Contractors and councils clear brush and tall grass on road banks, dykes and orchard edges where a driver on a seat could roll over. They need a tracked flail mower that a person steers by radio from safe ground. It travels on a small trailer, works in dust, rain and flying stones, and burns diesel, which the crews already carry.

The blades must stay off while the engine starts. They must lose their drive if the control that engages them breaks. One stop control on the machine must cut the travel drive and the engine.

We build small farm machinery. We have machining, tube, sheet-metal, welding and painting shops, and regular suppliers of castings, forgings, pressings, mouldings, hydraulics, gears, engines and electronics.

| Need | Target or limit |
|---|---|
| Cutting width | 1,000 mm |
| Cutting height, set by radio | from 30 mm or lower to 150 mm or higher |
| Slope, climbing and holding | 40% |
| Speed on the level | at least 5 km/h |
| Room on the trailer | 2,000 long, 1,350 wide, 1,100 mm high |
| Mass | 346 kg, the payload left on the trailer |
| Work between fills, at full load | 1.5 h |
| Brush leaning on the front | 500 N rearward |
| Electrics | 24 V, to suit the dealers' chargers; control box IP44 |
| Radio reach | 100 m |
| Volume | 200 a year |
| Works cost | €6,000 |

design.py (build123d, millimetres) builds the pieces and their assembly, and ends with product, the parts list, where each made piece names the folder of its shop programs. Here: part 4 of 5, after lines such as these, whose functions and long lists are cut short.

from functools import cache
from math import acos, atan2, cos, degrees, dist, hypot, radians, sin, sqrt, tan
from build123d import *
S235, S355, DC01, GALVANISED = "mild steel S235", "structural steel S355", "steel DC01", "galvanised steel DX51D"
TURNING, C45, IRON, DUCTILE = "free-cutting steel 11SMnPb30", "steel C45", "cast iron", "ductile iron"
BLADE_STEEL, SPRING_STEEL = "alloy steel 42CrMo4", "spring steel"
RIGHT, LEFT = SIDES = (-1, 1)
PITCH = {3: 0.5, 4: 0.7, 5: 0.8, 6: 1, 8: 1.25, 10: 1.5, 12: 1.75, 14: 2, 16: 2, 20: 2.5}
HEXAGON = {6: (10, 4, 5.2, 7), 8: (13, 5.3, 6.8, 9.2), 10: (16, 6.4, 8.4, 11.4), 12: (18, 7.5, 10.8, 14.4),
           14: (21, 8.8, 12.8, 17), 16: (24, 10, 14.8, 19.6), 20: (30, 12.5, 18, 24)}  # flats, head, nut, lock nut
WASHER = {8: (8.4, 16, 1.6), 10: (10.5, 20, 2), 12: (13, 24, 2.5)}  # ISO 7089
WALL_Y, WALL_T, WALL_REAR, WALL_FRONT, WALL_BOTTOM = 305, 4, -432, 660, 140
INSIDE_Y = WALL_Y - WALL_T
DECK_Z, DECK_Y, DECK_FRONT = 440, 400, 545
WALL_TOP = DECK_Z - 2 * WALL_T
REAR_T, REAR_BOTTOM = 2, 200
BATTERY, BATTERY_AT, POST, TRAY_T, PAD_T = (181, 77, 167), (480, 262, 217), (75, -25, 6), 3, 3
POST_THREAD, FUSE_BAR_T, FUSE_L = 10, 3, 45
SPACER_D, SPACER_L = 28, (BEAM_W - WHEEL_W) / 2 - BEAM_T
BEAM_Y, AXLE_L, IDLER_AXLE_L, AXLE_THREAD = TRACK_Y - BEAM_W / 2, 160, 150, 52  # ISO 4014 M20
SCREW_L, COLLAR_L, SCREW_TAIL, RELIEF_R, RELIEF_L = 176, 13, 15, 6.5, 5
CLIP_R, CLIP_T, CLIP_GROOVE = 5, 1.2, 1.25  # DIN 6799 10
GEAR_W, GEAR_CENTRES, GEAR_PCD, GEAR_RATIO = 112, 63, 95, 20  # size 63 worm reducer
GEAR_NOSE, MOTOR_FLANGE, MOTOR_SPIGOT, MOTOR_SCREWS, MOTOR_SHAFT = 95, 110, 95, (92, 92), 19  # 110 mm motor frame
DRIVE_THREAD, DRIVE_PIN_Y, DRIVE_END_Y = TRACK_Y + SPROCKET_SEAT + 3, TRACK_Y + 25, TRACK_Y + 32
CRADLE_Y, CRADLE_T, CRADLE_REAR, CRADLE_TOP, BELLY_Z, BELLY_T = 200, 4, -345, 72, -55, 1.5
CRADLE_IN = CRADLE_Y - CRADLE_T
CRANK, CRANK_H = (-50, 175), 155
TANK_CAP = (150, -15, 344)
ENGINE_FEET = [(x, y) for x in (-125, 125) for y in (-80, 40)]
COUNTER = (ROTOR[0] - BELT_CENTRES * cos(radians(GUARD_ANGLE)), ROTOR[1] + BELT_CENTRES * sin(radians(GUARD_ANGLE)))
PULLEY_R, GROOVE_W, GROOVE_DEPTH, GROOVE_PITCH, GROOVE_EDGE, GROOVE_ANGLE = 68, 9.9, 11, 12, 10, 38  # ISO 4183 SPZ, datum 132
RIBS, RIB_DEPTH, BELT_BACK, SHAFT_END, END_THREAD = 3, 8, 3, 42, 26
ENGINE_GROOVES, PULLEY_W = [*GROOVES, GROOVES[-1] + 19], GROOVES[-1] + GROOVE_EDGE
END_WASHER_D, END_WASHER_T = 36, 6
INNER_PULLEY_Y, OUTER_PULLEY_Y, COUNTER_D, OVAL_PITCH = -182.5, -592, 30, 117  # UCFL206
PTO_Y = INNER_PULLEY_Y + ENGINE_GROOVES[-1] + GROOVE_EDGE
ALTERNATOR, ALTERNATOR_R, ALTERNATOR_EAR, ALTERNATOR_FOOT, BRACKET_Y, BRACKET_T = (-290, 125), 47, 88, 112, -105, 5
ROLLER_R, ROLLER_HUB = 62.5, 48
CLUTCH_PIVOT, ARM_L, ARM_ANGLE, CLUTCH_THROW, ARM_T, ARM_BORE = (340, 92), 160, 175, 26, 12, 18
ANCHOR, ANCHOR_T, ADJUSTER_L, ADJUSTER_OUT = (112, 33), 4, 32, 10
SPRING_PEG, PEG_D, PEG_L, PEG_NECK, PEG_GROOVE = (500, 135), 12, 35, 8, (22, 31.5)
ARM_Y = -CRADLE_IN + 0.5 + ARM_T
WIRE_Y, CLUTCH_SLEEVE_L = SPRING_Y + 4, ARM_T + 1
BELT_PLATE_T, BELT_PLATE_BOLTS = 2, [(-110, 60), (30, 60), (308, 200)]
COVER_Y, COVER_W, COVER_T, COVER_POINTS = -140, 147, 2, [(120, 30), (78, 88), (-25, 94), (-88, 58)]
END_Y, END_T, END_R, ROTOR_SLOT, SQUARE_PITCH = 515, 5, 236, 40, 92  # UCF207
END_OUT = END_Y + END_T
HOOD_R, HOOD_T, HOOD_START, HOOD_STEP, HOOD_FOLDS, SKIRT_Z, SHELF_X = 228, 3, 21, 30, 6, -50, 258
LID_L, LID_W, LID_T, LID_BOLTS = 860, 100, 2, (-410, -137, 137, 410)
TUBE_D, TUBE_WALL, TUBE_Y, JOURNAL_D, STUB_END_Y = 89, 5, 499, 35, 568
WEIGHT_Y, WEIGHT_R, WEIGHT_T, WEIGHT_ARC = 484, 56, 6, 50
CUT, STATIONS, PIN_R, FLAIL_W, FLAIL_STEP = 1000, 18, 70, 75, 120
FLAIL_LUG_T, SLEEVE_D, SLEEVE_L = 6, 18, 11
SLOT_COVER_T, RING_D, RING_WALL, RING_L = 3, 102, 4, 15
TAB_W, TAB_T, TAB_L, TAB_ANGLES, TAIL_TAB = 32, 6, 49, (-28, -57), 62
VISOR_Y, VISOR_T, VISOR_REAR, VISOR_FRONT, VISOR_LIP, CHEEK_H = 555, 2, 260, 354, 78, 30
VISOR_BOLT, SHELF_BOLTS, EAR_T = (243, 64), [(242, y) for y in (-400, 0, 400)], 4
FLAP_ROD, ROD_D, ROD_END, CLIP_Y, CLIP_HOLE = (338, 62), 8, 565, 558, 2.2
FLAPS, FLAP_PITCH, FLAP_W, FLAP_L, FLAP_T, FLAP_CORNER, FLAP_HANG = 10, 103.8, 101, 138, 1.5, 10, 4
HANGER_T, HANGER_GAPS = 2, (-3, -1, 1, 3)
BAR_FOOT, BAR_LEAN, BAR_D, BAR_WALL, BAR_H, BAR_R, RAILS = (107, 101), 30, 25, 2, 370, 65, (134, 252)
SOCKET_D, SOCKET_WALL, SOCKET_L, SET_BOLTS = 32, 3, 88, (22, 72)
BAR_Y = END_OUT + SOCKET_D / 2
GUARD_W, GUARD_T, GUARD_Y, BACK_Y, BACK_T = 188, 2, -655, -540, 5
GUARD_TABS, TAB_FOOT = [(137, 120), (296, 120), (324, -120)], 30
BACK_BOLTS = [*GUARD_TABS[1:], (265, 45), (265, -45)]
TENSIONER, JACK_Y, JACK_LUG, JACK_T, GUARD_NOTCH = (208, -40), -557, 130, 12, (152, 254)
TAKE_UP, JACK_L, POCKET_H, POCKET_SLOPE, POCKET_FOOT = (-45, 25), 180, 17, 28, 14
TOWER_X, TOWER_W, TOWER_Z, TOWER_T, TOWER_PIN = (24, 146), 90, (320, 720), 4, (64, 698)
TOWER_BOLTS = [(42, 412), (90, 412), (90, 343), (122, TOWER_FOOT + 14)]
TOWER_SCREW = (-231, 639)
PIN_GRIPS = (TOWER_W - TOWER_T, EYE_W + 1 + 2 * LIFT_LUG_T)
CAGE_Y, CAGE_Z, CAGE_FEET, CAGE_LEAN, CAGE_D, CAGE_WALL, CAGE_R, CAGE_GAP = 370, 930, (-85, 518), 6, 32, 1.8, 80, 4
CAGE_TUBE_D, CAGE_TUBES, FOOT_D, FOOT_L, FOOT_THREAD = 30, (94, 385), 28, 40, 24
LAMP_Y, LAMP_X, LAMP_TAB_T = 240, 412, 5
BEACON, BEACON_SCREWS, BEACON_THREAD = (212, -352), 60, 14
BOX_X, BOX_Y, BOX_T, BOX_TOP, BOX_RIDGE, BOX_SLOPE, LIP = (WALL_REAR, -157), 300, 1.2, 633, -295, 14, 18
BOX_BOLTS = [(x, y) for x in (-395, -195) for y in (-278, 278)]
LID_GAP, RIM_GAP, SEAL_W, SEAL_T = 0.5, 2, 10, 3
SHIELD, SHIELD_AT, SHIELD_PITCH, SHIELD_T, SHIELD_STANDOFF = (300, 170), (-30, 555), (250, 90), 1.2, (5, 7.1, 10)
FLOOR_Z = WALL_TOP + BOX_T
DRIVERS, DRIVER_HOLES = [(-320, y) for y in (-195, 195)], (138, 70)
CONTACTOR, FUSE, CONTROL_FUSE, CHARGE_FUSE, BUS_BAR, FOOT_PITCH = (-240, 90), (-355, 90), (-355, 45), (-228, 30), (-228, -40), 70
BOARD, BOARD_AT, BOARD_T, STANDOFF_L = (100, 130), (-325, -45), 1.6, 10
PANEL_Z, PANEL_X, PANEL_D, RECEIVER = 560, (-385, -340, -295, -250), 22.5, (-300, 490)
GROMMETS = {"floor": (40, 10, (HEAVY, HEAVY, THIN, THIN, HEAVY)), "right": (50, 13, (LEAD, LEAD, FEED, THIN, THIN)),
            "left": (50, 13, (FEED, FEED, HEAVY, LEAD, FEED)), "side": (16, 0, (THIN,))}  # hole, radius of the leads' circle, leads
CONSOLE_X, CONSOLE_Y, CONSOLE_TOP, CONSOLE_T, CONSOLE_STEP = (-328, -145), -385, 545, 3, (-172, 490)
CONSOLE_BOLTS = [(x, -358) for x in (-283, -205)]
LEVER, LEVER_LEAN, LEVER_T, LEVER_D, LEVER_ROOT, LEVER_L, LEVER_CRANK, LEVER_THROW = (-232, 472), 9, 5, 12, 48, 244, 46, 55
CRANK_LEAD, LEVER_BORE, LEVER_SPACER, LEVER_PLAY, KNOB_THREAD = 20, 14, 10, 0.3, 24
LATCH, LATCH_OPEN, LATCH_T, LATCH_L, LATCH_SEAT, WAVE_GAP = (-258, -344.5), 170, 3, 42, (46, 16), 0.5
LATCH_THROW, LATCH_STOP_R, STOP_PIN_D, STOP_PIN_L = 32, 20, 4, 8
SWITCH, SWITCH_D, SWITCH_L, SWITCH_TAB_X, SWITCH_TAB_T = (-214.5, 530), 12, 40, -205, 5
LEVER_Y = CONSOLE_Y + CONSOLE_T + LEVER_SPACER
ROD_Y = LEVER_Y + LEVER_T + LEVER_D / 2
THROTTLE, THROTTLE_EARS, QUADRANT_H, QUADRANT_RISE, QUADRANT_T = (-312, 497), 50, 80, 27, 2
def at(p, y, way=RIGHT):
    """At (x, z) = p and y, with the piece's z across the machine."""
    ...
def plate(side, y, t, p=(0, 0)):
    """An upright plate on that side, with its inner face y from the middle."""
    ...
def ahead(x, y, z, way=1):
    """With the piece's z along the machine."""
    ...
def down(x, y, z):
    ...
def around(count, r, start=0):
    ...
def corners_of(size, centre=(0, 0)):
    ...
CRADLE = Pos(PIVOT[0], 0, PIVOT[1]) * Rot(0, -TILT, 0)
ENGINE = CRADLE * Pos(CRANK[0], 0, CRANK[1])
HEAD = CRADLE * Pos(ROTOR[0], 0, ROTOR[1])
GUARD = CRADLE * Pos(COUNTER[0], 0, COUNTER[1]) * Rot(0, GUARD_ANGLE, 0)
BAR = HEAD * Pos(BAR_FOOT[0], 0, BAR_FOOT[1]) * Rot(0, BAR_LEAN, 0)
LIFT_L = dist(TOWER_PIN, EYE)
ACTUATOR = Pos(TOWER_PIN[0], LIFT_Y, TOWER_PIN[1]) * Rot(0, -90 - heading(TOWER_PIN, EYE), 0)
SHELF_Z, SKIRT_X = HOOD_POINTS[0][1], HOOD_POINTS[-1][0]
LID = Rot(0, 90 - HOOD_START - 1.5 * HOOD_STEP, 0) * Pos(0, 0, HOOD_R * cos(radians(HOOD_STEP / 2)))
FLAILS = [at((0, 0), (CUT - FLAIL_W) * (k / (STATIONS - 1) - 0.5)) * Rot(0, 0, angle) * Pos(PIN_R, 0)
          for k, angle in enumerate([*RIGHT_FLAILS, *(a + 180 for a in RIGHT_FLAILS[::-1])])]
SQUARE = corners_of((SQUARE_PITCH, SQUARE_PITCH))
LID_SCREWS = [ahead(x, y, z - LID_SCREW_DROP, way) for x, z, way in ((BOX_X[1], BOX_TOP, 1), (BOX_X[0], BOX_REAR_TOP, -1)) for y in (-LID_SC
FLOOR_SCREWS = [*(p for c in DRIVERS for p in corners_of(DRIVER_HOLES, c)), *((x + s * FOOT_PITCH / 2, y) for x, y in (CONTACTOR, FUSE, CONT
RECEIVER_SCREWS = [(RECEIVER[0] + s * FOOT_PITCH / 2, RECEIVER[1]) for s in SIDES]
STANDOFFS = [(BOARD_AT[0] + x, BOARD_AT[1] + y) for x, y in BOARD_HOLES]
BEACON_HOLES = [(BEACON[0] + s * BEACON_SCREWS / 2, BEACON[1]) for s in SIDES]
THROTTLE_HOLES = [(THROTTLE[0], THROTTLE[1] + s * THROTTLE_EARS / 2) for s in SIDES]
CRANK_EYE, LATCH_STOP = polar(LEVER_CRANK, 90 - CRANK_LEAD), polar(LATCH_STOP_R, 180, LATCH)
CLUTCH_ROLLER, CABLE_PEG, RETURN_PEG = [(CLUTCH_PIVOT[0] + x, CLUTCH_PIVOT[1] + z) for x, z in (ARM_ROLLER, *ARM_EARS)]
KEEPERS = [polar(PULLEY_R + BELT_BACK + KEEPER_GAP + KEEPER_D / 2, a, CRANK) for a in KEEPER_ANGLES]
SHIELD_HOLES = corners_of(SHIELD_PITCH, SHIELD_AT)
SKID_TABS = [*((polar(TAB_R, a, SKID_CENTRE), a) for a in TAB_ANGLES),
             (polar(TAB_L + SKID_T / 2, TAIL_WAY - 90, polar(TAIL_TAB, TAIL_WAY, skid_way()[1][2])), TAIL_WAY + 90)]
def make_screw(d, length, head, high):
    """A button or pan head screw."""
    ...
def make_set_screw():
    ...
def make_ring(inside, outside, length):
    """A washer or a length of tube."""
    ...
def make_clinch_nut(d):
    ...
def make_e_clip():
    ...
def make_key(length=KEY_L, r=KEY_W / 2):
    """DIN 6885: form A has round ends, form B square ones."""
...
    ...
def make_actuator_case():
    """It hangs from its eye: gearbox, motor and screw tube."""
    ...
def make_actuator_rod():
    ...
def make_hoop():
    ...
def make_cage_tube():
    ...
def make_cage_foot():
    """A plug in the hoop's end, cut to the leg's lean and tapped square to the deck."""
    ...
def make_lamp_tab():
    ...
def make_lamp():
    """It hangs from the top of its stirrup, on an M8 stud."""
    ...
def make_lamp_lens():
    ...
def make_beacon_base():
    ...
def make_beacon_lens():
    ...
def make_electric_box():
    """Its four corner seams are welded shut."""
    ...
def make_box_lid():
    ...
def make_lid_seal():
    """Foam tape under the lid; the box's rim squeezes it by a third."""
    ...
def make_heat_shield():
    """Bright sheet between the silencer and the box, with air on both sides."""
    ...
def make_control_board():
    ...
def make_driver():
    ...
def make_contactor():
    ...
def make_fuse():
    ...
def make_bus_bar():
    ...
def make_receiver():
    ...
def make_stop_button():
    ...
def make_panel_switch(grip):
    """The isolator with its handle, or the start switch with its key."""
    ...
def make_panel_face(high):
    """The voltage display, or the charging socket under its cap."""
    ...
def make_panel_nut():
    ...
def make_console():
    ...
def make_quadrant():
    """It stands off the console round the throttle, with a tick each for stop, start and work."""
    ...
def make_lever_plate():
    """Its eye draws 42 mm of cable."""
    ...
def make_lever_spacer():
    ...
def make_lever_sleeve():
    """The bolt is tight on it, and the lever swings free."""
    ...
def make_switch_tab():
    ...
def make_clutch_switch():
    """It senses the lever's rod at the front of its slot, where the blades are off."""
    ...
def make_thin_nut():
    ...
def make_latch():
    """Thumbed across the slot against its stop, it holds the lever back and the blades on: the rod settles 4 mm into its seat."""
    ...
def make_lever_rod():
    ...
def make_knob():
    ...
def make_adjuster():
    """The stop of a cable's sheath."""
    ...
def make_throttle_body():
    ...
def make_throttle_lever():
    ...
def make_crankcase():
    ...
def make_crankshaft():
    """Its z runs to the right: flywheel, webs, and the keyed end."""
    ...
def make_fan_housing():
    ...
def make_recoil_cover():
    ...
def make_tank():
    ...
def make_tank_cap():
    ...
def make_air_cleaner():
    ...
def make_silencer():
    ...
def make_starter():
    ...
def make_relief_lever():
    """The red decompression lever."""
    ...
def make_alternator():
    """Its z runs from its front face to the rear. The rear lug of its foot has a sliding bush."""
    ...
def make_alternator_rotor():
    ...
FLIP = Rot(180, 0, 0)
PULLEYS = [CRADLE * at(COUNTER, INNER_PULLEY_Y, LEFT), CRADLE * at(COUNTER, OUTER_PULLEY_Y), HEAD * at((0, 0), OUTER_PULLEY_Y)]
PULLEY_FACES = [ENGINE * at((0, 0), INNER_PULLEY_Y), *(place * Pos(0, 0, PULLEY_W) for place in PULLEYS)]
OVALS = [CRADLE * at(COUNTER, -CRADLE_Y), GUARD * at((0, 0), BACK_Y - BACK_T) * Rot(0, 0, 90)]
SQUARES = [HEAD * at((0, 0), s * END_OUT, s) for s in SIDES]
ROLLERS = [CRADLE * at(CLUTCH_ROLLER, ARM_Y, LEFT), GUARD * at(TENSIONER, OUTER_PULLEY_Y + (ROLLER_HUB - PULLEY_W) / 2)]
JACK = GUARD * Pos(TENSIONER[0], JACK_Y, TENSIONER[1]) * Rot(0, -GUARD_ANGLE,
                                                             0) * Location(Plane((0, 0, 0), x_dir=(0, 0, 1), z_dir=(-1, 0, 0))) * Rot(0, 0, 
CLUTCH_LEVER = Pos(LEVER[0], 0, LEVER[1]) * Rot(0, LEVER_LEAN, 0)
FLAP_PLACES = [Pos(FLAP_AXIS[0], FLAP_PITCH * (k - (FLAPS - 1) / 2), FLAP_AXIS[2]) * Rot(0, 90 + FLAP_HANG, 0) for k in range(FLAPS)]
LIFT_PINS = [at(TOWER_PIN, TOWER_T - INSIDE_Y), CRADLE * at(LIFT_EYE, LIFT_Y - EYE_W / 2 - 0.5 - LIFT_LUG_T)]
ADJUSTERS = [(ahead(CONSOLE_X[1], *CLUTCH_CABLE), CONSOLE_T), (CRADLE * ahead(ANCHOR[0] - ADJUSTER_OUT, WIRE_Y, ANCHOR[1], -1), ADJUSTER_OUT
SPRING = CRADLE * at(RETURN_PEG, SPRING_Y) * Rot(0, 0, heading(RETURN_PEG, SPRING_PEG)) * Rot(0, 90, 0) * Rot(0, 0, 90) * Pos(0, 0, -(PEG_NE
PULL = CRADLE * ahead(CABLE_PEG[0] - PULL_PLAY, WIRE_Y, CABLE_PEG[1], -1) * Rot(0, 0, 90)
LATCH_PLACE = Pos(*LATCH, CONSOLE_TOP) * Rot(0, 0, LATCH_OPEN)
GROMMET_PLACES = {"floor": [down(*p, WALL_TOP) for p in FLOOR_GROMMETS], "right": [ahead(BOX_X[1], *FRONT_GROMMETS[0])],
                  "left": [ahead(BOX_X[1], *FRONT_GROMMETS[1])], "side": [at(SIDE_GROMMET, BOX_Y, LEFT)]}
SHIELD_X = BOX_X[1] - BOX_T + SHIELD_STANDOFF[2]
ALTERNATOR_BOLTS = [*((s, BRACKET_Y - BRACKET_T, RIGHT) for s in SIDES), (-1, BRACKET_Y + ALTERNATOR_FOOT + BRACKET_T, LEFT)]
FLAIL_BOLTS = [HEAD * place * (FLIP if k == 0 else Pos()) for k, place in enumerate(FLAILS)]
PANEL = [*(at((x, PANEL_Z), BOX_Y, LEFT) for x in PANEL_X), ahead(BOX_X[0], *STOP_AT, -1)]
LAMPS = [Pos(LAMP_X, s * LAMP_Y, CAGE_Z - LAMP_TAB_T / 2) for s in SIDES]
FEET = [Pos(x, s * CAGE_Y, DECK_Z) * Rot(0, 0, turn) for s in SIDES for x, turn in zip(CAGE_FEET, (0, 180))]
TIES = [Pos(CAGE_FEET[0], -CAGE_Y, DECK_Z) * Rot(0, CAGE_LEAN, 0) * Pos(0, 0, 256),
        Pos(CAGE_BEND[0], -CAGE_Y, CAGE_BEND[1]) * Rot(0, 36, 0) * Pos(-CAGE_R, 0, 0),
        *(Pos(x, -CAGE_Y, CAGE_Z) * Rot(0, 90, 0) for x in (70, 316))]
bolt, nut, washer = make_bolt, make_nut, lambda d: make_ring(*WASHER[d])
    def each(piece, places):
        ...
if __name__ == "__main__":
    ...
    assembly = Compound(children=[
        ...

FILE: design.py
        CRADLE * at(COUNTER, COVER_Y) * make_pulley_cover(),  # Pulley cover-1
        CRADLE * at((0, 0), -CRADLE_Y) * make_belt_plate(),  # Belt plate-1
        *each(make_belt_keeper(), [CRADLE * at(p, -CRADLE_Y, LEFT) for p in KEEPERS]),  # Belt keeper
        *each(bolt(6, 12), [CRADLE * at(p, -CRADLE_Y - BELT_PLATE_T) for p in BELT_PLATE_BOLTS]),  # Belt plate bolt, thread lock
        *each(nut(6, False), [CRADLE * at(p, -CRADLE_IN, LEFT) for p in BELT_PLATE_BOLTS]),  # Belt plate nut

        ENGINE * make_crankcase(),  # Engine crankcase-1
        ENGINE * at((0, 0), 0) * make_crankshaft(),  # Engine crankshaft-1
        ENGINE * make_fan_housing(),  # Engine fan housing-1
        ENGINE * at((0, 0), 150, LEFT) * make_recoil_cover(),  # Engine recoil cover-1
        ENGINE * make_tank(),  # Engine tank-1
        ENGINE * Pos(*TANK_CAP) * make_tank_cap(),  # Engine tank cap-1
        ENGINE * Pos(0, 208, 0) * make_air_cleaner(),  # Engine air cleaner-1
        ENGINE * make_silencer(),  # Engine silencer-1
        ENGINE * make_starter(),  # Engine starter-1
        ENGINE * make_relief_lever(),  # Engine decompression lever-1
        *each(bolt(10, 30), [ENGINE * Pos(x, y, 16 - CRANK_H) for x, y in ENGINE_FEET]),  # Engine bolt, thread lock
        CRADLE * at(ALTERNATOR, BRACKET_Y, LEFT) * make_alternator(),  # Alternator case-1
        CRADLE * at(ALTERNATOR, BRACKET_Y, LEFT) * make_alternator_rotor(),  # Alternator rotor-1
        *each(bolt(10, 20), [CRADLE * at((ALTERNATOR[0], ALTERNATOR[1] + s * ALTERNATOR_EAR), y, side) for s, y, side in ALTERNATOR_BOLTS]),  # Alternator bolt, thread lock

        ENGINE * at((0, 0), INNER_PULLEY_Y, LEFT) * make_engine_pulley(),  # Engine pulley-1
        *each(make_pulley(), PULLEYS),  # Pulley
        *each(make_key(), [PULLEY_FACES[0] * Pos(0, 0, -SHAFT_END / 2 - 2), *(place * Pos(0, 0, SHAFT_END / 2) for place in PULLEYS)]),  # Pulley key
        *each(make_pulley_washer(), PULLEY_FACES),  # Pulley washer
        *each(bolt(10, 30), [place * Pos(0, 0, END_WASHER_T) for place in PULLEY_FACES]),  # Pulley bolt, thread lock
        CRADLE * at(COUNTER, INNER_PULLEY_Y) * make_countershaft(),  # Countershaft-1
        *each(make_oval_housing(), OVALS),  # Countershaft bearing housing
        *each(make_insert(COUNTER_D, 40), OVALS),  # Countershaft bearing insert
        *each(bolt(14, 40), [place * down(s * OVAL_PITCH / 2, 0, -t) for place, t in zip(OVALS, (CRADLE_T, BACK_T)) for s in SIDES]),  # Oval bolt
        *each(nut(14), [place * Pos(s * OVAL_PITCH / 2, 0, 13) for place in OVALS for s in SIDES]),  # Oval nut
        *each(make_set_screw(), [place * ahead(d / 2 + 6, 0, high - 4.5) for places, d, high in ((OVALS, COUNTER_D, 40), (SQUARES, JOURNAL_D, 44)) for place in places]),  # Bearing set screw
        CRADLE * at((0, 0), INNER_PULLEY_Y + PULLEY_W / 2) * make_engine_belt(),  # Engine belt-1
        GUARD * at((0, 0), OUTER_PULLEY_Y - PULLEY_W / 2) * make_rotor_belt(),  # Rotor belt-1
        CRADLE * at((0, 0), PTO_Y - GROOVE_EDGE) * make_alternator_belt(),  # Alternator belt-1
        *each(make_roller_hub(), ROLLERS),  # Belt roller hub
        *each(make_roller(), ROLLERS),  # Belt roller
        CRADLE * at(CLUTCH_PIVOT, ARM_Y) * make_clutch_arm(),  # Clutch arm-1
        ROLLERS[0] * Pos(0, 0, ROLLER_HUB) * bolt(12, 60),  # Clutch roller bolt, thread lock-1
        CRADLE * at(CLUTCH_PIVOT, -CRADLE_IN, LEFT) * make_clutch_sleeve(),  # Clutch sleeve-1
        *each(make_spring_peg(), [*(CRADLE * at(p, ARM_Y - ARM_T, LEFT) for p in (CABLE_PEG, RETURN_PEG)), CRADLE * at(SPRING_PEG, -CRADLE_Y, LEFT)]),  # Spring peg
        SPRING * make_clutch_spring(),  # Clutch spring-1
        PULL * make_cable_spring(),  # Cable spring-1
        CRADLE * at(CLUTCH_PIVOT, -CRADLE_Y) * bolt(12, 35),  # Clutch pivot bolt-1
        CRADLE * at(CLUTCH_PIVOT, CLUTCH_SLEEVE_L - CRADLE_IN, LEFT) * washer(12),  # Clutch washer-1
        CRADLE * at(CLUTCH_PIVOT, CLUTCH_SLEEVE_L - CRADLE_IN + WASHER[12][2], LEFT) * nut(12),  # Clutch nut-1
        GUARD * at(TENSIONER, BACK_Y - BACK_T) * make_roller_spacer(),  # Roller spacer-1
        ROLLERS[1] * Pos(0, 0, ROLLER_HUB) * bolt(12, 110),  # Tensioner bolt-1
        GUARD * at(TENSIONER, BACK_Y, LEFT) * nut(12, False),  # Tensioner nut-1
        JACK * Pos(0, 0, JACK_LUG - JACK_T / 2) * make_jack_lug(),  # Jack lug-1
        JACK * Pos(0, 0, SPACER_D / 2 + JACK_L) * bolt(10, JACK_L),  # Jack bolt-1
        JACK * Pos(0, 0, JACK_LUG + JACK_T / 2) * nut(10, False),  # Jack nut-1
        GUARD * at((0, 0), BACK_Y) * make_backing_plate(),  # Backing plate-1
        *each(make_guard_spacer(), [GUARD * at(p, -END_OUT) for p in BACK_BOLTS]),  # Guard spacer
        GUARD * at((0, 0), BACK_Y, LEFT) * make_shaft_tube(),  # Shaft tube-1
        GUARD * at((0, 0), GUARD_Y + GUARD_T) * make_belt_guard(),  # Belt guard-1
        GUARD * at((0, 0), BACK_Y - BACK_T) * make_roller_pocket(),  # Roller pocket-1
        *each(bolt(10, 50), [GUARD * at(p, -END_Y, LEFT) for p in BACK_BOLTS]),  # Backing bolt
        GUARD * at(GUARD_TABS[0], BACK_Y, LEFT) * bolt(10, 25),  # Guard bolt-1
        *each(nut(10), [GUARD * at(p, BACK_Y - BACK_T) for p in BACK_BOLTS[2:]]),  # Backing nut
        *each(washer(10), [GUARD * at(p, BACK_Y - BACK_T - GUARD_T) for p in GUARD_TABS]),  # Guard washer
        *each(nut(10), [GUARD * at(p, BACK_Y - BACK_T - GUARD_T - WASHER[10][2]) for p in GUARD_TABS]),  # Guard nut

        HEAD * make_hood(),  # Hood-1
        *each(make_end_plate(), [HEAD * plate(s, END_Y, END_T) for s in SIDES]),  # End plate
        HEAD * LID * make_hood_lid(),  # Hood lid-1
        *each(make_clinch_nut(6), [HEAD * LID * down(0, y, -HOOD_T) for y in LID_BOLTS]),  # Hood clinch nut
        *each(bolt(6, 12), [HEAD * LID * Pos(0, y, LID_T) for y in LID_BOLTS]),  # Hood lid bolt, thread lock
        *each(make_slot_cover(), [HEAD * plate(s, END_Y - SLOT_COVER_T, SLOT_COVER_T) for s in SIDES]),  # Slot cover
        *each(make_wrap_ring(), [HEAD * at((0, 0), s * (END_Y - SLOT_COVER_T), -s) for s in SIDES]),  # Wrap ring
        *each(make_square_housing(), SQUARES),  # Rotor bearing housing
        *each(make_insert(JOURNAL_D, 44), SQUARES),  # Rotor bearing insert
        *each(bolt(12, 40), [place * Pos(*p, 16) for place in SQUARES for p in SQUARE]),  # Rotor bearing bolt, thread lock
        *each(nut(12, False), [place * down(*p, -END_T - SLOT_COVER_T) for place in SQUARES for p in SQUARE]),  # Cover nut
        HEAD * at((0, 0), 0) * make_rotor_tube(),  # Rotor tube-1
        HEAD * at((0, 0), 0) * make_drive_stub(),  # Drive stub-1
        HEAD * at((0, 0), 0, LEFT) * make_plain_stub(),  # Plain stub-1
        *each(make_balance_weight(), [HEAD * at((0, 0), s * WEIGHT_Y) * Rot(0, 0, a) for s in SIDES for a in (90, -90)]),  # Balance weight
        *each(make_flail_lug(), [HEAD * place * turn * Pos(0, 0, SLEEVE_L / 2) for place in FLAILS for turn in (Pos(), FLIP)]),  # Flail lug
        *each(make_flail_sleeve(), [HEAD * place * Pos(0, 0, -SLEEVE_L / 2) for place in FLAILS]),  # Flail sleeve
        *each(make_blade(), [HEAD * place * turn * Pos(0, 0, 0.1) for place in FLAILS for turn in (Pos(), FLIP)]),  # Blade
        *each(bolt(12, 40), [place * Pos(0, 0, SLEEVE_L / 2 + FLAIL_LUG_T) for place in FLAIL_BOLTS]),  # Flail bolt
        *each(nut(12), [place * down(0, 0, -SLEEVE_L / 2 - FLAIL_LUG_T) for place in FLAIL_BOLTS]),  # Flail nut
        *each(make_skid(), [HEAD * at((0, 0), s * END_OUT) for s in SIDES]),  # Skid
        *each(make_skid_tab(), [HEAD * plate(s, END_OUT, TAB_T, p) * Rot(0, 0, a) for s in SIDES for p, a in SKID_TABS]),  # Skid tab
        *each(bolt(12, 35), [HEAD * at(p, s * END_Y, -s) for s in SIDES for p, _ in SKID_TABS]),  # Skid bolt
        *each(washer(12), [HEAD * at(p, s * (END_OUT + TAB_T), s) for s in SIDES for p, _ in SKID_TABS]),  # Skid washer
        *each(nut(12), [HEAD * at(p, s * (END_OUT + TAB_T + WASHER[12][2]), s) for s in SIDES for p, _ in SKID_TABS]),  # Skid nut
        HEAD * make_visor(),  # Visor-1

        *each(make_visor_ear(), [HEAD * plate(s, END_OUT, EAR_T) for s in SIDES]),  # Visor ear
        *each(make_rod_hanger(), [HEAD * at(FLAP_ROD, k * FLAP_PITCH + HANGER_T / 2) for k in HANGER_GAPS]),  # Rod hanger
        *each(bolt(10, 25), [HEAD * at(VISOR_BOLT, s * END_Y, -s) for s in SIDES]),  # Ear bolt
        *each(nut(10), [HEAD * at(VISOR_BOLT, s * (END_OUT + EAR_T), s) for s in SIDES]),  # Ear nut
        *each(bolt(8, 16), [HEAD * Pos(*p, SHELF_Z + VISOR_T) for p in SHELF_BOLTS]),  # Visor bolt
        *each(nut(8), [HEAD * down(*p, SHELF_Z - HOOD_T) for p in SHELF_BOLTS]),  # Visor nut
        HEAD * at(FLAP_ROD, 0) * make_flap_rod(),  # Flap rod-1
        *each(washer(8), [HEAD * at(FLAP_ROD, s * VISOR_Y, s) for s in SIDES]),  # Rod washer
        *each(make_r_clip(), [HEAD * at(FLAP_ROD, s * CLIP_Y) for s in SIDES]),  # Rod clip
        *each(make_flap(), FLAP_PLACES),  # Flap
        BAR * ahead(0, 0, 0) * make_push_bar(),  # Push bar-1
        *each(make_push_rail(), [BAR * at((0, z), 0) * Rot(0, 0, 90) for z in RAILS]),  # Push rail
        *each(make_socket(), [BAR * Pos(0, s * BAR_Y, 0) for s in SIDES]),  # Socket
        *each(nut(8, False), [BAR * ahead(-SOCKET_D / 2, s * BAR_Y, z, -1) for s in SIDES for z in SET_BOLTS]),  # Socket nut
        *each(nut(8, False), [BAR * ahead(-SOCKET_D / 2 - HEXAGON[8][2], s * BAR_Y, z, -1) for s in SIDES for z in SET_BOLTS]),  # Set lock nut
        *each(bolt(8, 30), [BAR * ahead(-BAR_D / 2 - 30, s * BAR_Y, z, -1) for s in SIDES for z in SET_BOLTS]),  # Set bolt

        make_tower(),  # Tower-1
        *each(make_tower_boss(), [LIFT_PINS[0] * FLIP, LIFT_PINS[0] * Pos(0, 0, 2 * TOWER_T - TOWER_W)]),  # Tower boss
        *each(bolt(10, 25), [at(p, TOWER_T - INSIDE_Y, LEFT) for p in TOWER_BOLTS]),  # Tower bolt
        *each(washer(10), [at(p, -WALL_Y) for p in TOWER_BOLTS]),  # Tower washer
        *each(nut(10), [at(p, -WALL_Y - WASHER[10][2]) for p in TOWER_BOLTS]),  # Tower nut
        ahead(TOWER_X[1], *TOWER_SCREW) * make_screw(6, 12, 10.5, 3.3),  # Tower screw-1
        ahead(TOWER_X[1] - TOWER_T, *TOWER_SCREW, -1) * nut(6),  # Tower screw nut-1
        ACTUATOR * make_actuator_case(),  # Actuator case-1
        ACTUATOR * Pos(0, 0, -LIFT_L) * make_actuator_rod(),  # Actuator rod-1
        LIFT_PINS[0] * make_tower_pin(),  # Tower pin-1
        LIFT_PINS[1] * make_lift_pin(),  # Lift pin-1
        *each(make_e_clip(), [place * Pos(0, 0, -grip - 0.325 - CLIP_T) for place, grip in zip(LIFT_PINS, PIN_GRIPS)]),  # Pin clip

        *each(make_hoop(), [at((0, 0), s * CAGE_Y) for s in SIDES]),  # Hoop
        *each(make_cage_tube(), [at((x, CAGE_Z), 0) for x in CAGE_TUBES]),  # Cage tube
        *each(make_cage_foot(), [place * Rot(0, CAGE_LEAN, 0) for place in FEET]),  # Cage foot
        *each(bolt(10, 25), [place * down(0, 0, -WALL_T) for place in FEET]),  # Cage bolt, thread lock
        *each(make_lamp_tab(), [place * Pos(0, 0, LAMP_TAB_T / 2) for place in LAMPS]),  # Lamp tab
        *each(make_lamp(), LAMPS),  # Lamp
        *each(make_lamp_lens(), LAMPS),  # Lamp lens
        *each(nut(8), [place * Pos(0, 0, LAMP_TAB_T) for place in LAMPS]),  # Lamp nut
        *each(make_cable_tie(CAGE_D), TIES),  # Hoop tie
        at((CAGE_TUBES[1], CAGE_Z), -20) * Rot(0, 0, -90) * make_cable_tie(CAGE_TUBE_D),  # Tube tie-1
        Pos(*BEACON, DECK_Z) * make_beacon_base(),  # Beacon-1
        Pos(*BEACON, DECK_Z) * make_beacon_lens(),  # Beacon lens-1
        *each(make_screw(6, 16, 10.5, 3.3), [down(*p, DECK_Z - WALL_T) for p in BEACON_HOLES]),  # Beacon screw

        make_electric_box(),  # Electric box-1
        make_box_lid(),  # Box lid-1
        make_lid_seal(),  # Lid seal-1
        ahead(SHIELD_X, *SHIELD_AT) * make_heat_shield(),  # Heat shield-1
        *each(make_ring(*SHIELD_STANDOFF), [ahead(BOX_X[1] - BOX_T, *p) for p in SHIELD_HOLES]),  # Shield standoff
        *each(make_screw(5, 10, 9.5, 2.75), [ahead(SHIELD_X + SHIELD_T, *p) for p in SHIELD_HOLES]),  # Shield screw, thread lock
        *each(bolt(8, 16), [Pos(*p, FLOOR_Z) for p in BOX_BOLTS]),  # Box bolt, thread lock
        *each(nut(8, False), [down(*p, WALL_TOP - REAR_T) for p in BOX_BOLTS]),  # Box nut
        *each(make_clinch_nut(5), [place * down(0, 0, -BOX_T) for place in LID_SCREWS]),  # Lid clinch nut
        *each(make_screw(5, 10, 9.5, 2.75), [place * Pos(0, 0, LID_GAP + BOX_T) for place in LID_SCREWS]),  # Lid screw, thread lock
        *each(make_clinch_nut(4), [*(down(*p, WALL_TOP) for p in FLOOR_SCREWS), *(at(p, BOX_Y - BOX_T) for p in RECEIVER_SCREWS)]),  # Box clinch nut
        *each(make_screw(4, 8, 8, 3.1), [*(Pos(*p, FLOOR_Z + 3) for p in FLOOR_SCREWS), *(at(p, BOX_Y + 3, LEFT) for p in RECEIVER_SCREWS)]),  # Unit screw
        *each(make_ring(3, 4.2, STANDOFF_L), [Pos(*p, WALL_TOP) for p in STANDOFFS]),  # Standoff
        Pos(*BOARD_AT, WALL_TOP + STANDOFF_L) * make_control_board(),  # Control board-1
        *each(make_screw(3, 6, 5.6, 2.4), [Pos(*p, WALL_TOP + STANDOFF_L + BOARD_T) for p in STANDOFFS]),  # Board screw
        *each(make_driver(), [Pos(*p, FLOOR_Z) for p in DRIVERS]),  # Motor driver
        Pos(*CONTACTOR, FLOOR_Z) * make_contactor(),  # Contactor-1
        Pos(*FUSE, FLOOR_Z) * make_fuse(),  # Main fuse-1
        Pos(*CONTROL_FUSE, FLOOR_Z) * make_fuse(),  # Control fuse-1
        Pos(*CHARGE_FUSE, FLOOR_Z) * make_fuse(),  # Alternator fuse-1
        Pos(*BUS_BAR, FLOOR_Z) * make_bus_bar(),  # Bus bar-1
        at(RECEIVER, BOX_Y, LEFT) * make_receiver(),  # Receiver-1
        PANEL[0] * make_panel_switch(18),  # Isolator-1
        PANEL[1] * make_panel_face(7),  # Voltage display-1
        PANEL[2] * make_panel_switch(10),  # Start switch-1
        PANEL[3] * make_panel_face(12),  # Charging socket-1
        PANEL[4] * make_stop_button(),  # Stop button-1
        *each(make_panel_nut(), [place * down(0, 0, -BOX_T) for place in PANEL]),  # Panel nut
        *each(make_grommet("floor"), GROMMET_PLACES["floor"]),  # Floor grommet
        *each(make_grommet("right"), GROMMET_PLACES["right"]),  # Right grommet
        *each(make_grommet("left"), GROMMET_PLACES["left"]),  # Left grommet
        *each(make_grommet("side"), GROMMET_PLACES["side"]),  # Side grommet

        make_console(),  # Console-1
        *each(bolt(8, 20), [Pos(*p, DECK_Z + CONSOLE_T) for p in CONSOLE_BOLTS]),  # Console bolt
        *each(nut(8), [down(*p, DECK_Z - WALL_T) for p in CONSOLE_BOLTS]),  # Console nut
        down(THROTTLE[0], CONSOLE_Y, THROTTLE[1]) * make_quadrant(),  # Quadrant-1
        at(THROTTLE, CONSOLE_Y) * make_throttle_body(),  # Throttle body-1
        at(THROTTLE, CONSOLE_Y) * Rot(0, 0, 35) * make_throttle_lever(),  # Throttle lever-1
        *each(bolt(6, 16), [at(p, CONSOLE_Y - 3) for p in THROTTLE_HOLES]),  # Throttle bolt
        *each(nut(6), [at(p, CONSOLE_Y + CONSOLE_T, LEFT) for p in THROTTLE_HOLES]),  # Throttle nut
        CLUTCH_LEVER * at((0, 0), LEVER_Y + LEVER_T) * make_lever_plate(),  # Lever plate-1
        CLUTCH_LEVER * Pos(0, ROD_Y, 0) * make_lever_rod(),  # Lever rod-1
        CLUTCH_LEVER * Pos(0, ROD_Y, LEVER_L + 18 - KNOB_THREAD) * make_knob(),  # Lever knob-1
        at(LEVER, CONSOLE_Y - WASHER[10][2]) * bolt(10, 35),  # Lever bolt-1
        *each(washer(10), [at(LEVER, CONSOLE_Y), at(LEVER, LEVER_Y + LEVER_T + LEVER_PLAY, LEFT)]),  # Lever washer
        at(LEVER, LEVER_Y) * make_lever_spacer(),  # Lever spacer-1
        at(LEVER, LEVER_Y, LEFT) * make_lever_sleeve(),  # Lever sleeve-1
        at(LEVER, LEVER_Y + LEVER_T + LEVER_PLAY + WASHER[10][2], LEFT) * nut(10),  # Lever nut-1
        ahead(SWITCH_TAB_X, ROD_Y, SWITCH[1]) * make_switch_tab(),  # Switch tab-1
        ahead(SWITCH[0], ROD_Y, SWITCH[1]) * make_clutch_switch(),  # Clutch switch-1
        ahead(SWITCH_TAB_X + SWITCH_TAB_T, ROD_Y, SWITCH[1]) * make_thin_nut(),  # Switch nut-1
        *each(make_adjuster(), [place for place, _ in ADJUSTERS]),  # Cable adjuster
        *each(nut(6), [place * down(0, 0, -t) for place, t in ADJUSTERS]),  # Adjuster nut
        ADJUSTERS[1][0] * Pos(0, 0, -ADJUSTER_OUT) * nut(6, False),  # Adjuster lock nut-1
        LATCH_PLACE * make_latch(),  # Latch-1
        LATCH_PLACE * Pos(0, 0, LATCH_T) * make_ring(6.4, 12, WAVE_GAP),  # Wave washer-1
        LATCH_PLACE * Pos(0, 0, LATCH_T + WAVE_GAP) * bolt(6, 16),  # Latch bolt-1
        LATCH_PLACE * down(0, 0, -CONSOLE_T) * nut(6),  # Latch nut-1
        Pos(*LATCH_STOP, CONSOLE_TOP - CONSOLE_T + STOP_PIN_L / 2) * make_spring_pin(STOP_PIN_L),  # Latch stop-1
    ])

    GREY, ZINC, GOLD, BLACK, RED = "#5d6269 paint", "zinc steel", "#c8a548 zinc steel", "black plastic", "#d8263a paint"

    def made(material, finish, *names):
        return {name: {"folder": name.lower().replace(" ", "_"), "material": material, "finish": finish} for name in names}

    def bought(what, *names, **more):
        return {name: {"bought": what, **more} for name in names}

    def fastener(what, *names):
        return bought(what, *names, finish=GOLD)

    def thread(d, start, end, male=False, pitch=None):
        return {"male": male, "d": d, "pitch": pitch or PITCH[d], "from": list(start), "to": list(end)}

    def some(name, *numbers):
        return [f"{name}-{k}" for k in numbers]

    def first(count, *names):
        return [f"{name}-{k + 1}" for name in names for k in range(count)]

    def pair(name, k):
        """The two copies of the k-th place."""
        return some(name, 2 * k - 1, 2 * k)

    def four(name, k):
        return pair(name, 2 * k - 1) + pair(name, 2 * k)

    DIESEL = "diesel engine 192F, air-cooled, 8.6 kW at 3000 rpm, 24 V electric start with relay, recoil rope and handle removed, 5.5 L tank, fuel stop solenoid"
    MOTOR = "brushless motor 24 V 1800 W, 5.7 N m at 3000 rpm, 3300 rpm top, 110 frame, Hall sensors as encoder, brake 4 N m"
    REDUCER = "worm reducer size 63, 20:1, hollow output 25"
    CYLINDER = "linear actuator 24 V 4000 N 10 mm/s, stroke 65, self-locking lead screw, limit switches and potentiometer"
    ALTERNATOR_NAME = "alternator 28 V 100 A with regulator and XPZ pulley"
    ROLLER_NAME = "flat idler pulley 125 x 44 on a sealed ball bearing"
    NECK = [thread(22, (0, 0, 0), (0, 0, -14), True, 1.5)]
    pieces = {
        **made(S235, GREY, "Right wall", "Left wall", "Cross tube", "Front tube", "Gusset", "Rear plate", "Battery tray", "Track beam", "Stop lug",
               "Fork bar", "Boss stay", "Beam doubler", "Bridge tube", "Bridge flange", "Knee", "Leg doubler", "Beam rib", "Alternator stay", "Shroud post",
               "Belt keeper", "Switch tab",
               "Belly pan", "Engine bed", "Alternator bracket", "Lift beam", "Lift lug", "Cable anchor", "Pulley cover", "Clutch arm", "Rod hanger", "Console",
               "Jack lug", "Backing plate", "Guard spacer", "Shaft tube", "Hood", "End plate", "Hood lid", "Slot cover", "Wrap ring", "Skid tab",
               "Visor ear", "Push bar",
               "Push rail", "Socket", "Tower", "Tower boss", "Hoop", "Cage tube", "Cage foot", "Lamp tab"),
        **made(S355, GREY, "Chassis boss", "Cradle boss", "Boss doubler", "Skid", "Fork yoke", "Right cradle side", "Left cradle side", "Spring peg"),
        **made(S355, "#26282b paint", "Rotor tube", "Drive stub", "Plain stub", "Flail lug", "Balance weight"),
        **made(DC01, GREY, "Belt plate", "Belt guard", "Visor", "Electric box", "Box lid", "Quadrant", "Alternator shroud", "Roller pocket"),
        **made(S235, ZINC, "Lever plate", "Latch", "Flap rod", "Pulley washer"),
        **made(S355, ZINC, "Lever rod"),
        **made(S235, "black paint", "Battery strap"),
        **made(SPRING_STEEL, ZINC, "Clutch spring"),
        **made(TURNING, ZINC, "Wheel sleeve", "Idler sleeve", "Wheel spacer", "Slide bush", "Sprocket spacer", "Roller spacer", "Clutch sleeve",
               "Lever spacer", "Lever sleeve"),
        **made(C45, ZINC, "Pivot pin", "Tower pin", "Lift pin"),
        **made(C45, GOLD, "Tension screw"),
        **made(C45, "blackened steel", "Drive shaft", "Countershaft", "Flail sleeve"),
        **made(BLADE_STEEL, "#3a3c40 paint", "Blade"),
        **made(IRON, "#474b51 paint", "Road wheel", "Axle housing"),
        **made(DUCTILE, GREY, "Idler", "Sprocket"),
        **made(IRON, "blackened steel", "Pulley", "Engine pulley"),
        **made(GALVANISED, "#d3dde1 zinc steel", "Flap", "Heat shield", "Bridge shim"),
        **made("FR4", "green plastic", "Control board"),

        **bought("rubber track 160 x 68 x 35 links, steel cords", "Track", material="rubber", finish="#202225 rubber", grams=11500),
        **bought(REDUCER, "Reducer case", material="aluminium", finish="#8a9099 paint", grams=3600,
                 threads=[*(thread(8, (*p, s * GEAR_W / 2), (*p, s * (GEAR_W / 2 - 18))) for s in SIDES for p in around(4, GEAR_PCD / 2, 45)),
                          *(thread(8, (GEAR_NOSE, *p), (GEAR_NOSE - 16, *p)) for p in corners_of(MOTOR_SCREWS, (GEAR_CENTRES, 0)))]),
        **bought(REDUCER, "Reducer worm", material="steel", finish="steel", grams=700),
        **bought(REDUCER, "Reducer wheel", material="bronze", finish="bronze", grams=1700),
        **bought(MOTOR, "Track motor stator", material="steel", finish="black paint", grams=4900),
        **bought(MOTOR, "Track motor rotor", material="steel", finish="steel", grams=2700),
        **bought(DIESEL, "Engine crankcase", material="aluminium", finish="aluminium", grams=23000),
        **bought(DIESEL, "Engine crankshaft", material="steel", finish="steel", grams=14000,
                 threads=[thread(10, (0, 0, -INNER_PULLEY_Y - 2), (0, 0, -INNER_PULLEY_Y - 28))]),
        **bought(DIESEL, "Engine fan housing", material="steel", finish=RED, grams=1800),
        **bought(DIESEL, "Engine tank", material="steel", finish=RED, grams=1700),
        **bought(DIESEL, "Engine decompression lever", material="steel", finish=RED, grams=20),
        **bought(DIESEL, "Engine recoil cover", "Engine air cleaner", material="steel", finish="black paint", grams=900),
        **bought(DIESEL, "Engine silencer", "Engine starter", material="steel", finish="black paint", grams=2600),
        **bought(DIESEL, "Engine tank cap", material="steel", finish="black paint", grams=60),
        **bought(ALTERNATOR_NAME, "Alternator case", material="aluminium", finish="aluminium", grams=3600,
                 threads=[*(thread(10, (0, s * ALTERNATOR_EAR, 0), (0, s * ALTERNATOR_EAR, 16)) for s in SIDES),
                          thread(10, (0, ALTERNATOR_EAR, ALTERNATOR_FOOT), (0, ALTERNATOR_EAR, ALTERNATOR_FOOT - 16))]),
        **bought(ALTERNATOR_NAME, "Alternator rotor", material="steel", finish="steel", grams=2600),
        **bought(CYLINDER, "Actuator case", material="aluminium", finish="#2b2d31 paint", grams=3100),
        **bought(CYLINDER, "Actuator rod", material="stainless steel", finish="chrome", grams=700),
        **bought("lead-acid battery 12 V 20 Ah, two in series for 24 V", "Battery", material="ABS", finish="#55585c plastic", grams=5900,
                 threads=[thread(6, (*p, BATTERY[2] + POST[2]), (*p, BATTERY[2] + POST[2] - POST_THREAD)) for p in ((s * POST[0], POST[1]) for s in SIDES)]),
        **bought("battery terminal fuse 300 A in covered holder", "Terminal fuse", material="PA6", finish="red plastic", grams=40),
        **bought("brushless motor driver 24 V 90 A, 120 A peak", "Motor driver", material="aluminium", finish="aluminium", grams=750),
        **bought("contactor 24 V 300 A", "Contactor", material="PA6", finish=BLACK, grams=400),
        **bought("bolt-down fuse 250 A in holder", "Main fuse", material="PA6", finish=BLACK, grams=80),
        **bought("bolt-down fuse 125 A in holder", "Alternator fuse", material="PA6", finish=BLACK, grams=80),
        **bought("bolt-down fuse 20 A in holder", "Control fuse", material="PA6", finish=BLACK, grams=70),
        **bought("bus bar 300 A with five M8 studs", "Bus bar", material="PA6", finish=BLACK, grams=220),
        **bought("inductive proximity switch M12 x 1, 24 V, PNP normally open, range 4 mm, IP67", "Clutch switch", material="brass", finish="nickel", grams=25,
                 threads=[thread(SWITCH_D, (0, 0, 0), (0, 0, SWITCH_L - 4), True, 1)]),
        **bought("radio receiver 2.4 GHz 5 V, S.BUS, IP67", "Receiver", material="ASA", finish=BLACK, grams=50),
        **bought("battery isolator switch 24 V 300 A, M22", "Isolator", material="PA6", finish="red plastic", grams=120, threads=NECK),
        **bought("voltage display 24 V, M22", "Voltage display", material="PC", finish=BLACK, grams=25, threads=NECK),
        **bought("key switch off, run, start, 24 V 20 A, M22", "Start switch", material="zinc", finish="chrome", grams=70, threads=NECK),
        **bought("charging socket 24 V 5 A with cap, M22", "Charging socket", material="PA6", finish=BLACK, grams=30, threads=NECK),
        **bought("emergency stop button 24 V 16 A, M22", "Stop button", material="PA6", finish="red plastic", grams=50, threads=NECK),
        **bought("panel nut M22 x 1.5", "Panel nut", material="steel", finish=ZINC, grams=10, threads=[thread(22, (0, 0, 0), (0, 0, 5), pitch=1.5)]),
        **bought("LED work lamp 24 V 18 W", "Lamp", material="aluminium", finish="black paint", grams=260, threads=[thread(8, (0, 0, 0), (0, 0, 16), True)]),
        **bought("LED work lamp 24 V 18 W", "Lamp lens", material="PC", finish="white plastic", grams=20),
        **bought("amber LED beacon 24 V 5 W", "Beacon", material="ASA", finish="#33363a plastic", grams=200,
                 threads=[thread(6, (s * BEACON_SCREWS / 2, 0, 0), (s * BEACON_SCREWS / 2, 0, BEACON_THREAD)) for s in SIDES]),
        **bought("amber LED beacon 24 V 5 W", "Beacon lens", material="PC", finish="#ff9d0a plastic", grams=90),
        **bought("hand throttle lever with friction disc", "Throttle body", "Throttle lever", material="steel", finish="black paint", grams=70),
        **bought("taper knob M12", "Lever knob", material="bakelite", finish=BLACK, grams=20, threads=[thread(LEVER_D, (0, 0, -18), (0, 0, KNOB_THREAD - 18))]),
        **bought("self-adhesive foam mat 5 mm, closed cell EPDM", "Battery pad", material="foam", finish="black rubber"),
        **bought("cable adjuster M6", "Cable adjuster", material="steel", finish=GOLD, threads=[thread(6, (0, 0, 0), (0, 0, -ADJUSTER_L), True)]),
        **bought("cable tie 4.8 x 200", "Hoop tie", "Tube tie", "Front tie", material="PA6", finish="white plastic", flexible=True),
        **bought("weld-on cable clip 11, sleeved", "Cable clip", material="mild steel", finish=GREY),
        **{f"{kind.title()} grommet": {"bought": f"closed rubber grommet {d}, pierced for {len(leads)} lead{'s' * (len(leads) > 1)}",
                                       "material": "rubber EPDM", "finish": "black rubber"} for kind, (d, _, leads) in GROMMETS.items()},
        **bought("self-adhesive foam tape 10 x 3, closed cell EPDM", "Lid seal", material="foam", finish="black rubber"),
        **bought("banded wedge belt 3/XPZ 1387", "Engine belt", material="rubber", finish="black rubber"),
        **bought("banded wedge belt 3/XPZ 1230", "Rotor belt", material="rubber", finish="black rubber"),
        **bought("cogged wedge belt XPZ 837", "Alternator belt", material="rubber", finish="black rubber"),
        **bought(ROLLER_NAME, "Belt roller hub", material="steel", finish="steel", grams=130),
        **bought(ROLLER_NAME, "Belt roller", material="steel", finish=ZINC, grams=950),
        **bought("flange bearing UCFL206", "Countershaft bearing housing", material="cast iron", finish="#3c6e5a paint", grams=600),
        **bought("flange bearing UCFL206", "Countershaft bearing insert", material="steel", finish="steel", grams=300,
                 threads=[thread(6, (COUNTER_D / 2 + 7, 0, 35.5), (COUNTER_D / 2, 0, 35.5))]),
        **bought("flange bearing UCF207", "Rotor bearing housing", material="cast iron", finish="#3c6e5a paint", grams=1000),
        **bought("flange bearing UCF207", "Rotor bearing insert", material="steel", finish="steel", grams=470,
                 threads=[thread(6, (JOURNAL_D / 2 + 7, 0, 39.5), (JOURNAL_D / 2, 0, 39.5))]),
        **bought("BEARING 6204 2RS", "Wheel bearing inner", material="steel", finish="steel", grams=34),
        **bought("BEARING 6204 2RS", "Wheel bearing outer", material="steel", finish="steel", grams=72),
        **bought("BEARING 6205 2RS", "Drive bearing inner", material="steel", finish="steel", grams=44),
        **bought("BEARING 6205 2RS", "Drive bearing outer", material="steel", finish="steel", grams=84),
        **bought("flanged bronze bush 25 x 32 x 50 with grease groove", "Pivot bush", material="bronze", finish="bronze"),
        **bought("grease nipple DIN 71412 A M6", "Grease nipple", material="steel", finish=ZINC, threads=[thread(6, (0, 0, 0), (0, 0, -5.5), True)]),
        **bought("extension spring 3.2 x 20 with two eyes, 20 N/mm, 450 N", "Cable spring", material="spring steel", finish=ZINC, grams=45),
        **bought("parallel key DIN 6885 A 8 x 7 x 28", "Pulley key", material="steel", finish="steel"),
        **bought("parallel key DIN 6885 A 8 x 7 x 80", "Drive key", material="steel", finish="steel"),
        **bought("parallel key DIN 6885 B 8 x 7 x 36", "Sprocket key", material="steel", finish="steel"),
        **bought("circlip DIN 472 52 x 2", "Circlip", material="spring steel", finish="blackened steel", flexible=True),
        **bought("spring pin ISO 8752 4 x 26", "Spring pin", material="spring steel", finish=ZINC),
        **bought("spring pin ISO 8752 4 x 8", "Latch stop", material="spring steel", finish=ZINC),
        **bought("R-clip 2 mm", "Rod clip", material="spring steel", finish=ZINC, flexible=True),
        **bought("castle nut DIN 935 M16", "Castle nut", material="steel", finish=GOLD, threads=[thread(16, (0, 0, 0), (0, 0, 13))]),
        **{name: {"bought": f"hexagon bolt ISO 4014 M20 x {length}", "material": "steel", "finish": GOLD,
                  "threads": [thread(20, (0, 0, -length), (0, 0, AXLE_THREAD - length), True)]}
           for name, length in (("Axle bolt", AXLE_L), ("Idler bolt", IDLER_AXLE_L))},
        **bought("heavy washer DIN 7349 M16", "Sprocket washer", material="steel", finish=GOLD),
        **bought("weld nut M16", "Yoke nut", material="mild steel", finish=GOLD, threads=[thread(16, (0, 0, 0), (0, 0, HEXAGON[16][2]))]),
        **bought("weld nut M12", "Cover nut", material="mild steel", finish=GREY, threads=[thread(12, (0, 0, 0), (0, 0, HEXAGON[12][2]))]),
        **bought("weld nut M10", "Bed nut", material="mild steel", finish=GREY, threads=[thread(10, (0, 0, 0), (0, 0, HEXAGON[10][2]))]),
        **bought("weld nut M8", "Socket nut", "Box nut", material="mild steel", finish=GREY, threads=[thread(8, (0, 0, 0), (0, 0, HEXAGON[8][2]))]),
        **bought("weld nut M6", "Belt plate nut", material="mild steel", finish=GREY, threads=[thread(6, (0, 0, 0), (0, 0, HEXAGON[6][2]))]),
        **fastener("ISO4017 M6x12", "Hood lid bolt, thread lock", "Belt plate bolt, thread lock", "Shroud bolt, thread lock", "Terminal screw"),
        **fastener("ISO4017 M6x16", "Strap bolt", "Throttle bolt", "Latch bolt"),
        **fastener("ISO4017 M8x16", "Visor bolt", "Box bolt, thread lock"),
        **fastener("ISO4017 M8x20", "Console bolt", "Bridge bolt, thread lock"),
        **fastener("ISO4017 M8x30", "Housing bolt, thread lock", "Set bolt"),
        **fastener("ISO4017 M8x60", "Pivot bolt"),
        **fastener("ISO4017 M10x20", "Alternator bolt, thread lock"),
        **fastener("ISO4017 M10x25", "Guard bolt", "Ear bolt", "Tower bolt", "Cage bolt, thread lock"),
        **fastener("ISO4017 M10x30", "Engine bolt, thread lock", "Pulley bolt, thread lock"),
        **fastener("ISO4017 M10x35", "Lever bolt"),
        **fastener("ISO4017 M10x50", "Backing bolt"),
        **fastener("ISO4017 M10x180", "Jack bolt"),
        **fastener("ISO4017 M12x35", "Skid bolt", "Clutch pivot bolt"),
        **fastener("ISO4017 M12x40", "Flail bolt", "Rotor bearing bolt, thread lock"),
        **fastener("ISO4017 M12x60", "Clutch roller bolt, thread lock"),
        **fastener("ISO4017 M12x110", "Tensioner bolt"),
        **fastener("ISO4017 M14x40", "Oval bolt"),
        **fastener("ISO7040 M6", "Strap nut", "Throttle nut", "Adjuster nut", "Latch nut", "Tower screw nut"),
        **fastener("ISO7040 M8", "Pivot nut", "Visor nut", "Lamp nut", "Console nut"),
        **fastener("ISO7040 M10", "Backing nut", "Guard nut", "Ear nut", "Tower nut", "Lever nut"),
        **fastener("ISO7040 M12", "Clutch nut", "Flail nut", "Skid nut"),
        **fastener("ISO7040 M14", "Oval nut"),
        **fastener("ISO7040 M20", "Axle nut"),
        **fastener("ISO4032 M6", "Adjuster lock nut"),
        **fastener("ISO4032 M8", "Set lock nut"),
        **fastener("ISO4032 M10", "Jack nut"),
        **fastener("ISO4032 M12", "Tensioner nut"),
        **fastener("ISO4032 M16", "Tension lock nut"),
        **fastener("ISO7089 M8", "Rod washer"),
        **fastener("ISO7089 M10", "Guard washer", "Tower washer", "Lever washer"),
        **fastener("ISO7089 M12", "Clutch washer", "Skid washer"),
        **bought("ISO4035 M12x1", "Switch nut"),
        **bought("ISO4762 M8x25", "Motor screw, thread lock"),
        **bought("DIN6799 10", "Screw clip", "Pin clip"),
        **bought("ISO4026 M6x6", "Bearing set screw"),
        **bought("DIN137 M6", "Wave washer", "Terminal washer"),
        **bought("ISO7380 M6x12", "Tower screw"),
        **bought("ISO7380 M6x16", "Beacon screw"),
        **bought("ISO7380 M5x10", "Lid screw, thread lock", "Shield screw, thread lock"),
        **bought("ISO7045 M4x8", "Unit screw"),
        **bought("ISO7045 M3x6", "Board screw"),
        **bought("CLINCH M4", "Box clinch nut"),
        **bought("CLINCH M5", "Lid clinch nut"),
        **bought("CLINCH M6", "Hood clinch nut"),
        **bought("STANDOFF M3x10", "Standoff"),
        **bought("STANDOFF M5x10", "Shield standoff"),
    }
    pieces["Tension screw"]["threads"] = [thread(16, (0, 0, SCREW_L), (0, 0, COLLAR_L + RELIEF_L), True)]
    pieces["Lever rod"]["threads"] = [thread(LEVER_D, (0, 0, LEVER_L), (0, 0, LEVER_L - KNOB_THREAD - 3), True)]
    pieces["Drive shaft"]["threads"] = [thread(16, (0, 0, DRIVE_END_Y), (0, 0, DRIVE_THREAD), True)]
    pieces["Switch tab"]["threads"] = [thread(SWITCH_D, (0, 0, 0), (0, 0, SWITCH_TAB_T), pitch=1)]

    SIDE_NAMES = {1: "right", 2: "left"}
    WHEEL_NAMES = {k + 1: f"{side} wheel {n}" for k, (side, n) in enumerate((side, n) for side in SIDE_NAMES.values() for n in (1, 2, 3))}
    ENGINE_PARTS = [f"Engine {part}-1" for part in ("crankcase", "fan housing", "recoil cover", "tank", "tank cap", "air cleaner", "silencer",
                                                    "starter", "decompression lever")]
    # Tracks and belts run round their wheels; here each stands still on the body that carries those
    bodies = {
        "chassis": ["Right wall-1"],
        "cradle": [
            *first(1, "Right cradle side", "Left cradle side", "Belly pan", "Engine bed", "Alternator bracket", "Lift beam", "Cable anchor",
                   "Pulley cover", "Belt plate", "Alternator case",
                   "Engine belt", "Rotor belt", "Alternator belt", "Clutch sleeve", "Clutch pivot bolt", "Clutch washer", "Clutch nut",
                   "Roller spacer", "Tensioner bolt", "Tensioner nut",
                   "Jack lug", "Jack bolt", "Jack nut", "Backing plate", "Shaft tube", "Belt guard", "Guard bolt", "Hood", "Hood lid", "Visor",
                   "Flap rod", "Push bar", "Lift pin", "Alternator stay", "Alternator shroud", "Roller pocket"),
            *first(2, "Lift lug", "Cradle boss", "Pivot bush", "Grease nipple", "Belt keeper", "Countershaft bearing housing", "Backing nut",
                   "End plate", "Slot cover", "Wrap ring", "Rotor bearing housing",
                   "Skid", "Visor ear", "Ear bolt", "Ear nut", "Rod washer", "Rod clip", "Push rail", "Socket"),
            *first(3, "Belt plate bolt, thread lock", "Belt plate nut", "Guard washer", "Guard nut", "Visor bolt", "Visor nut",
                   "Alternator bolt, thread lock", "Shroud post", "Shroud bolt, thread lock"),
            *first(4, "Bed nut", "Engine bolt, thread lock", "Oval bolt", "Oval nut", "Guard spacer", "Backing bolt", "Hood clinch nut",
                   "Hood lid bolt, thread lock", "Socket nut", "Set lock nut", "Set bolt", "Rod hanger"),
            *first(6, "Skid tab", "Skid bolt", "Skid washer", "Skid nut"), *first(8, "Rotor bearing bolt, thread lock", "Cover nut"),
            *pair("Boss doubler", 2),
            *ENGINE_PARTS, "Belt roller hub-2", "Pin clip-2", "Cable adjuster-2", "Adjuster nut-2", "Adjuster lock nut-1", "Spring peg-3", "Clutch spring-1"],
        "actuator": ["Actuator case-1"],
        "actuator rod": ["Actuator rod-1"],
        "crankshaft": first(1, "Engine crankshaft", "Engine pulley", "Pulley key", "Pulley washer", "Pulley bolt, thread lock"),
        "alternator": ["Alternator rotor-1"],
        "countershaft": ["Countershaft-1", *first(2, "Pulley", "Countershaft bearing insert", "Bearing set screw"),
                         *(c for name in ("Pulley key", "Pulley washer", "Pulley bolt, thread lock") for c in some(name, 2, 3))],
        "rotor": [*first(1, "Rotor tube", "Drive stub", "Plain stub"), "Pulley-3", "Pulley key-4", "Pulley washer-4", "Pulley bolt, thread lock-4",
                  *first(2, "Rotor bearing insert"), *some("Bearing set screw", 3, 4), *first(4, "Balance weight"),
                  *first(2 * STATIONS, "Flail lug"), *first(STATIONS, "Flail sleeve", "Flail bolt", "Flail nut")],
        "clutch arm": [*first(1, "Clutch arm", "Belt roller hub", "Clutch roller bolt, thread lock", "Cable spring"), *first(2, "Spring peg")],
        "clutch roller": ["Belt roller-1"],
        "tension roller": ["Belt roller-2"],
        "clutch lever": first(1, "Lever plate", "Lever rod", "Lever knob"),
        "latch": ["Latch-1"],
        "throttle": ["Throttle lever-1"],
        **{f"blade {k}": [f"Blade-{k}"] for k in range(1, 2 * STATIONS + 1)},
        **{f"flap {k}": [f"Flap-{k}"] for k in range(1, FLAPS + 1)},
        **{name: [f"Road wheel-{k}", *pair("Wheel bearing outer", k)] for k, name in WHEEL_NAMES.items()},
    }
    for k, side in SIDE_NAMES.items():
        bodies |= {
            f"{side} sprocket": [f"{name}-{k}" for name in ("Sprocket", "Drive shaft", "Reducer wheel", "Drive bearing inner", "Sprocket spacer",
                                                            "Sprocket washer", "Castle nut", "Spring pin", "Drive key", "Sprocket key")],
            f"{side} motor": [f"Track motor rotor-{k}", f"Reducer worm-{k}"],
            f"{side} tension screw": [f"Tension screw-{k}", f"Screw clip-{k}", f"Tension lock nut-{k}"],
            f"{side} fork": [*(f"{name}-{k}" for name in ("Fork yoke", "Yoke nut", "Idler sleeve")), *pair("Fork bar", k), *pair("Slide bush", k),
                             *pair("Wheel bearing inner", k + 6), *pair("Wheel spacer", k + 6), f"Idler bolt-{k}", f"Axle nut-{k + 6}"],
            f"{side} idler": [f"Idler-{k}", *pair("Wheel bearing outer", k + 6)],
        }
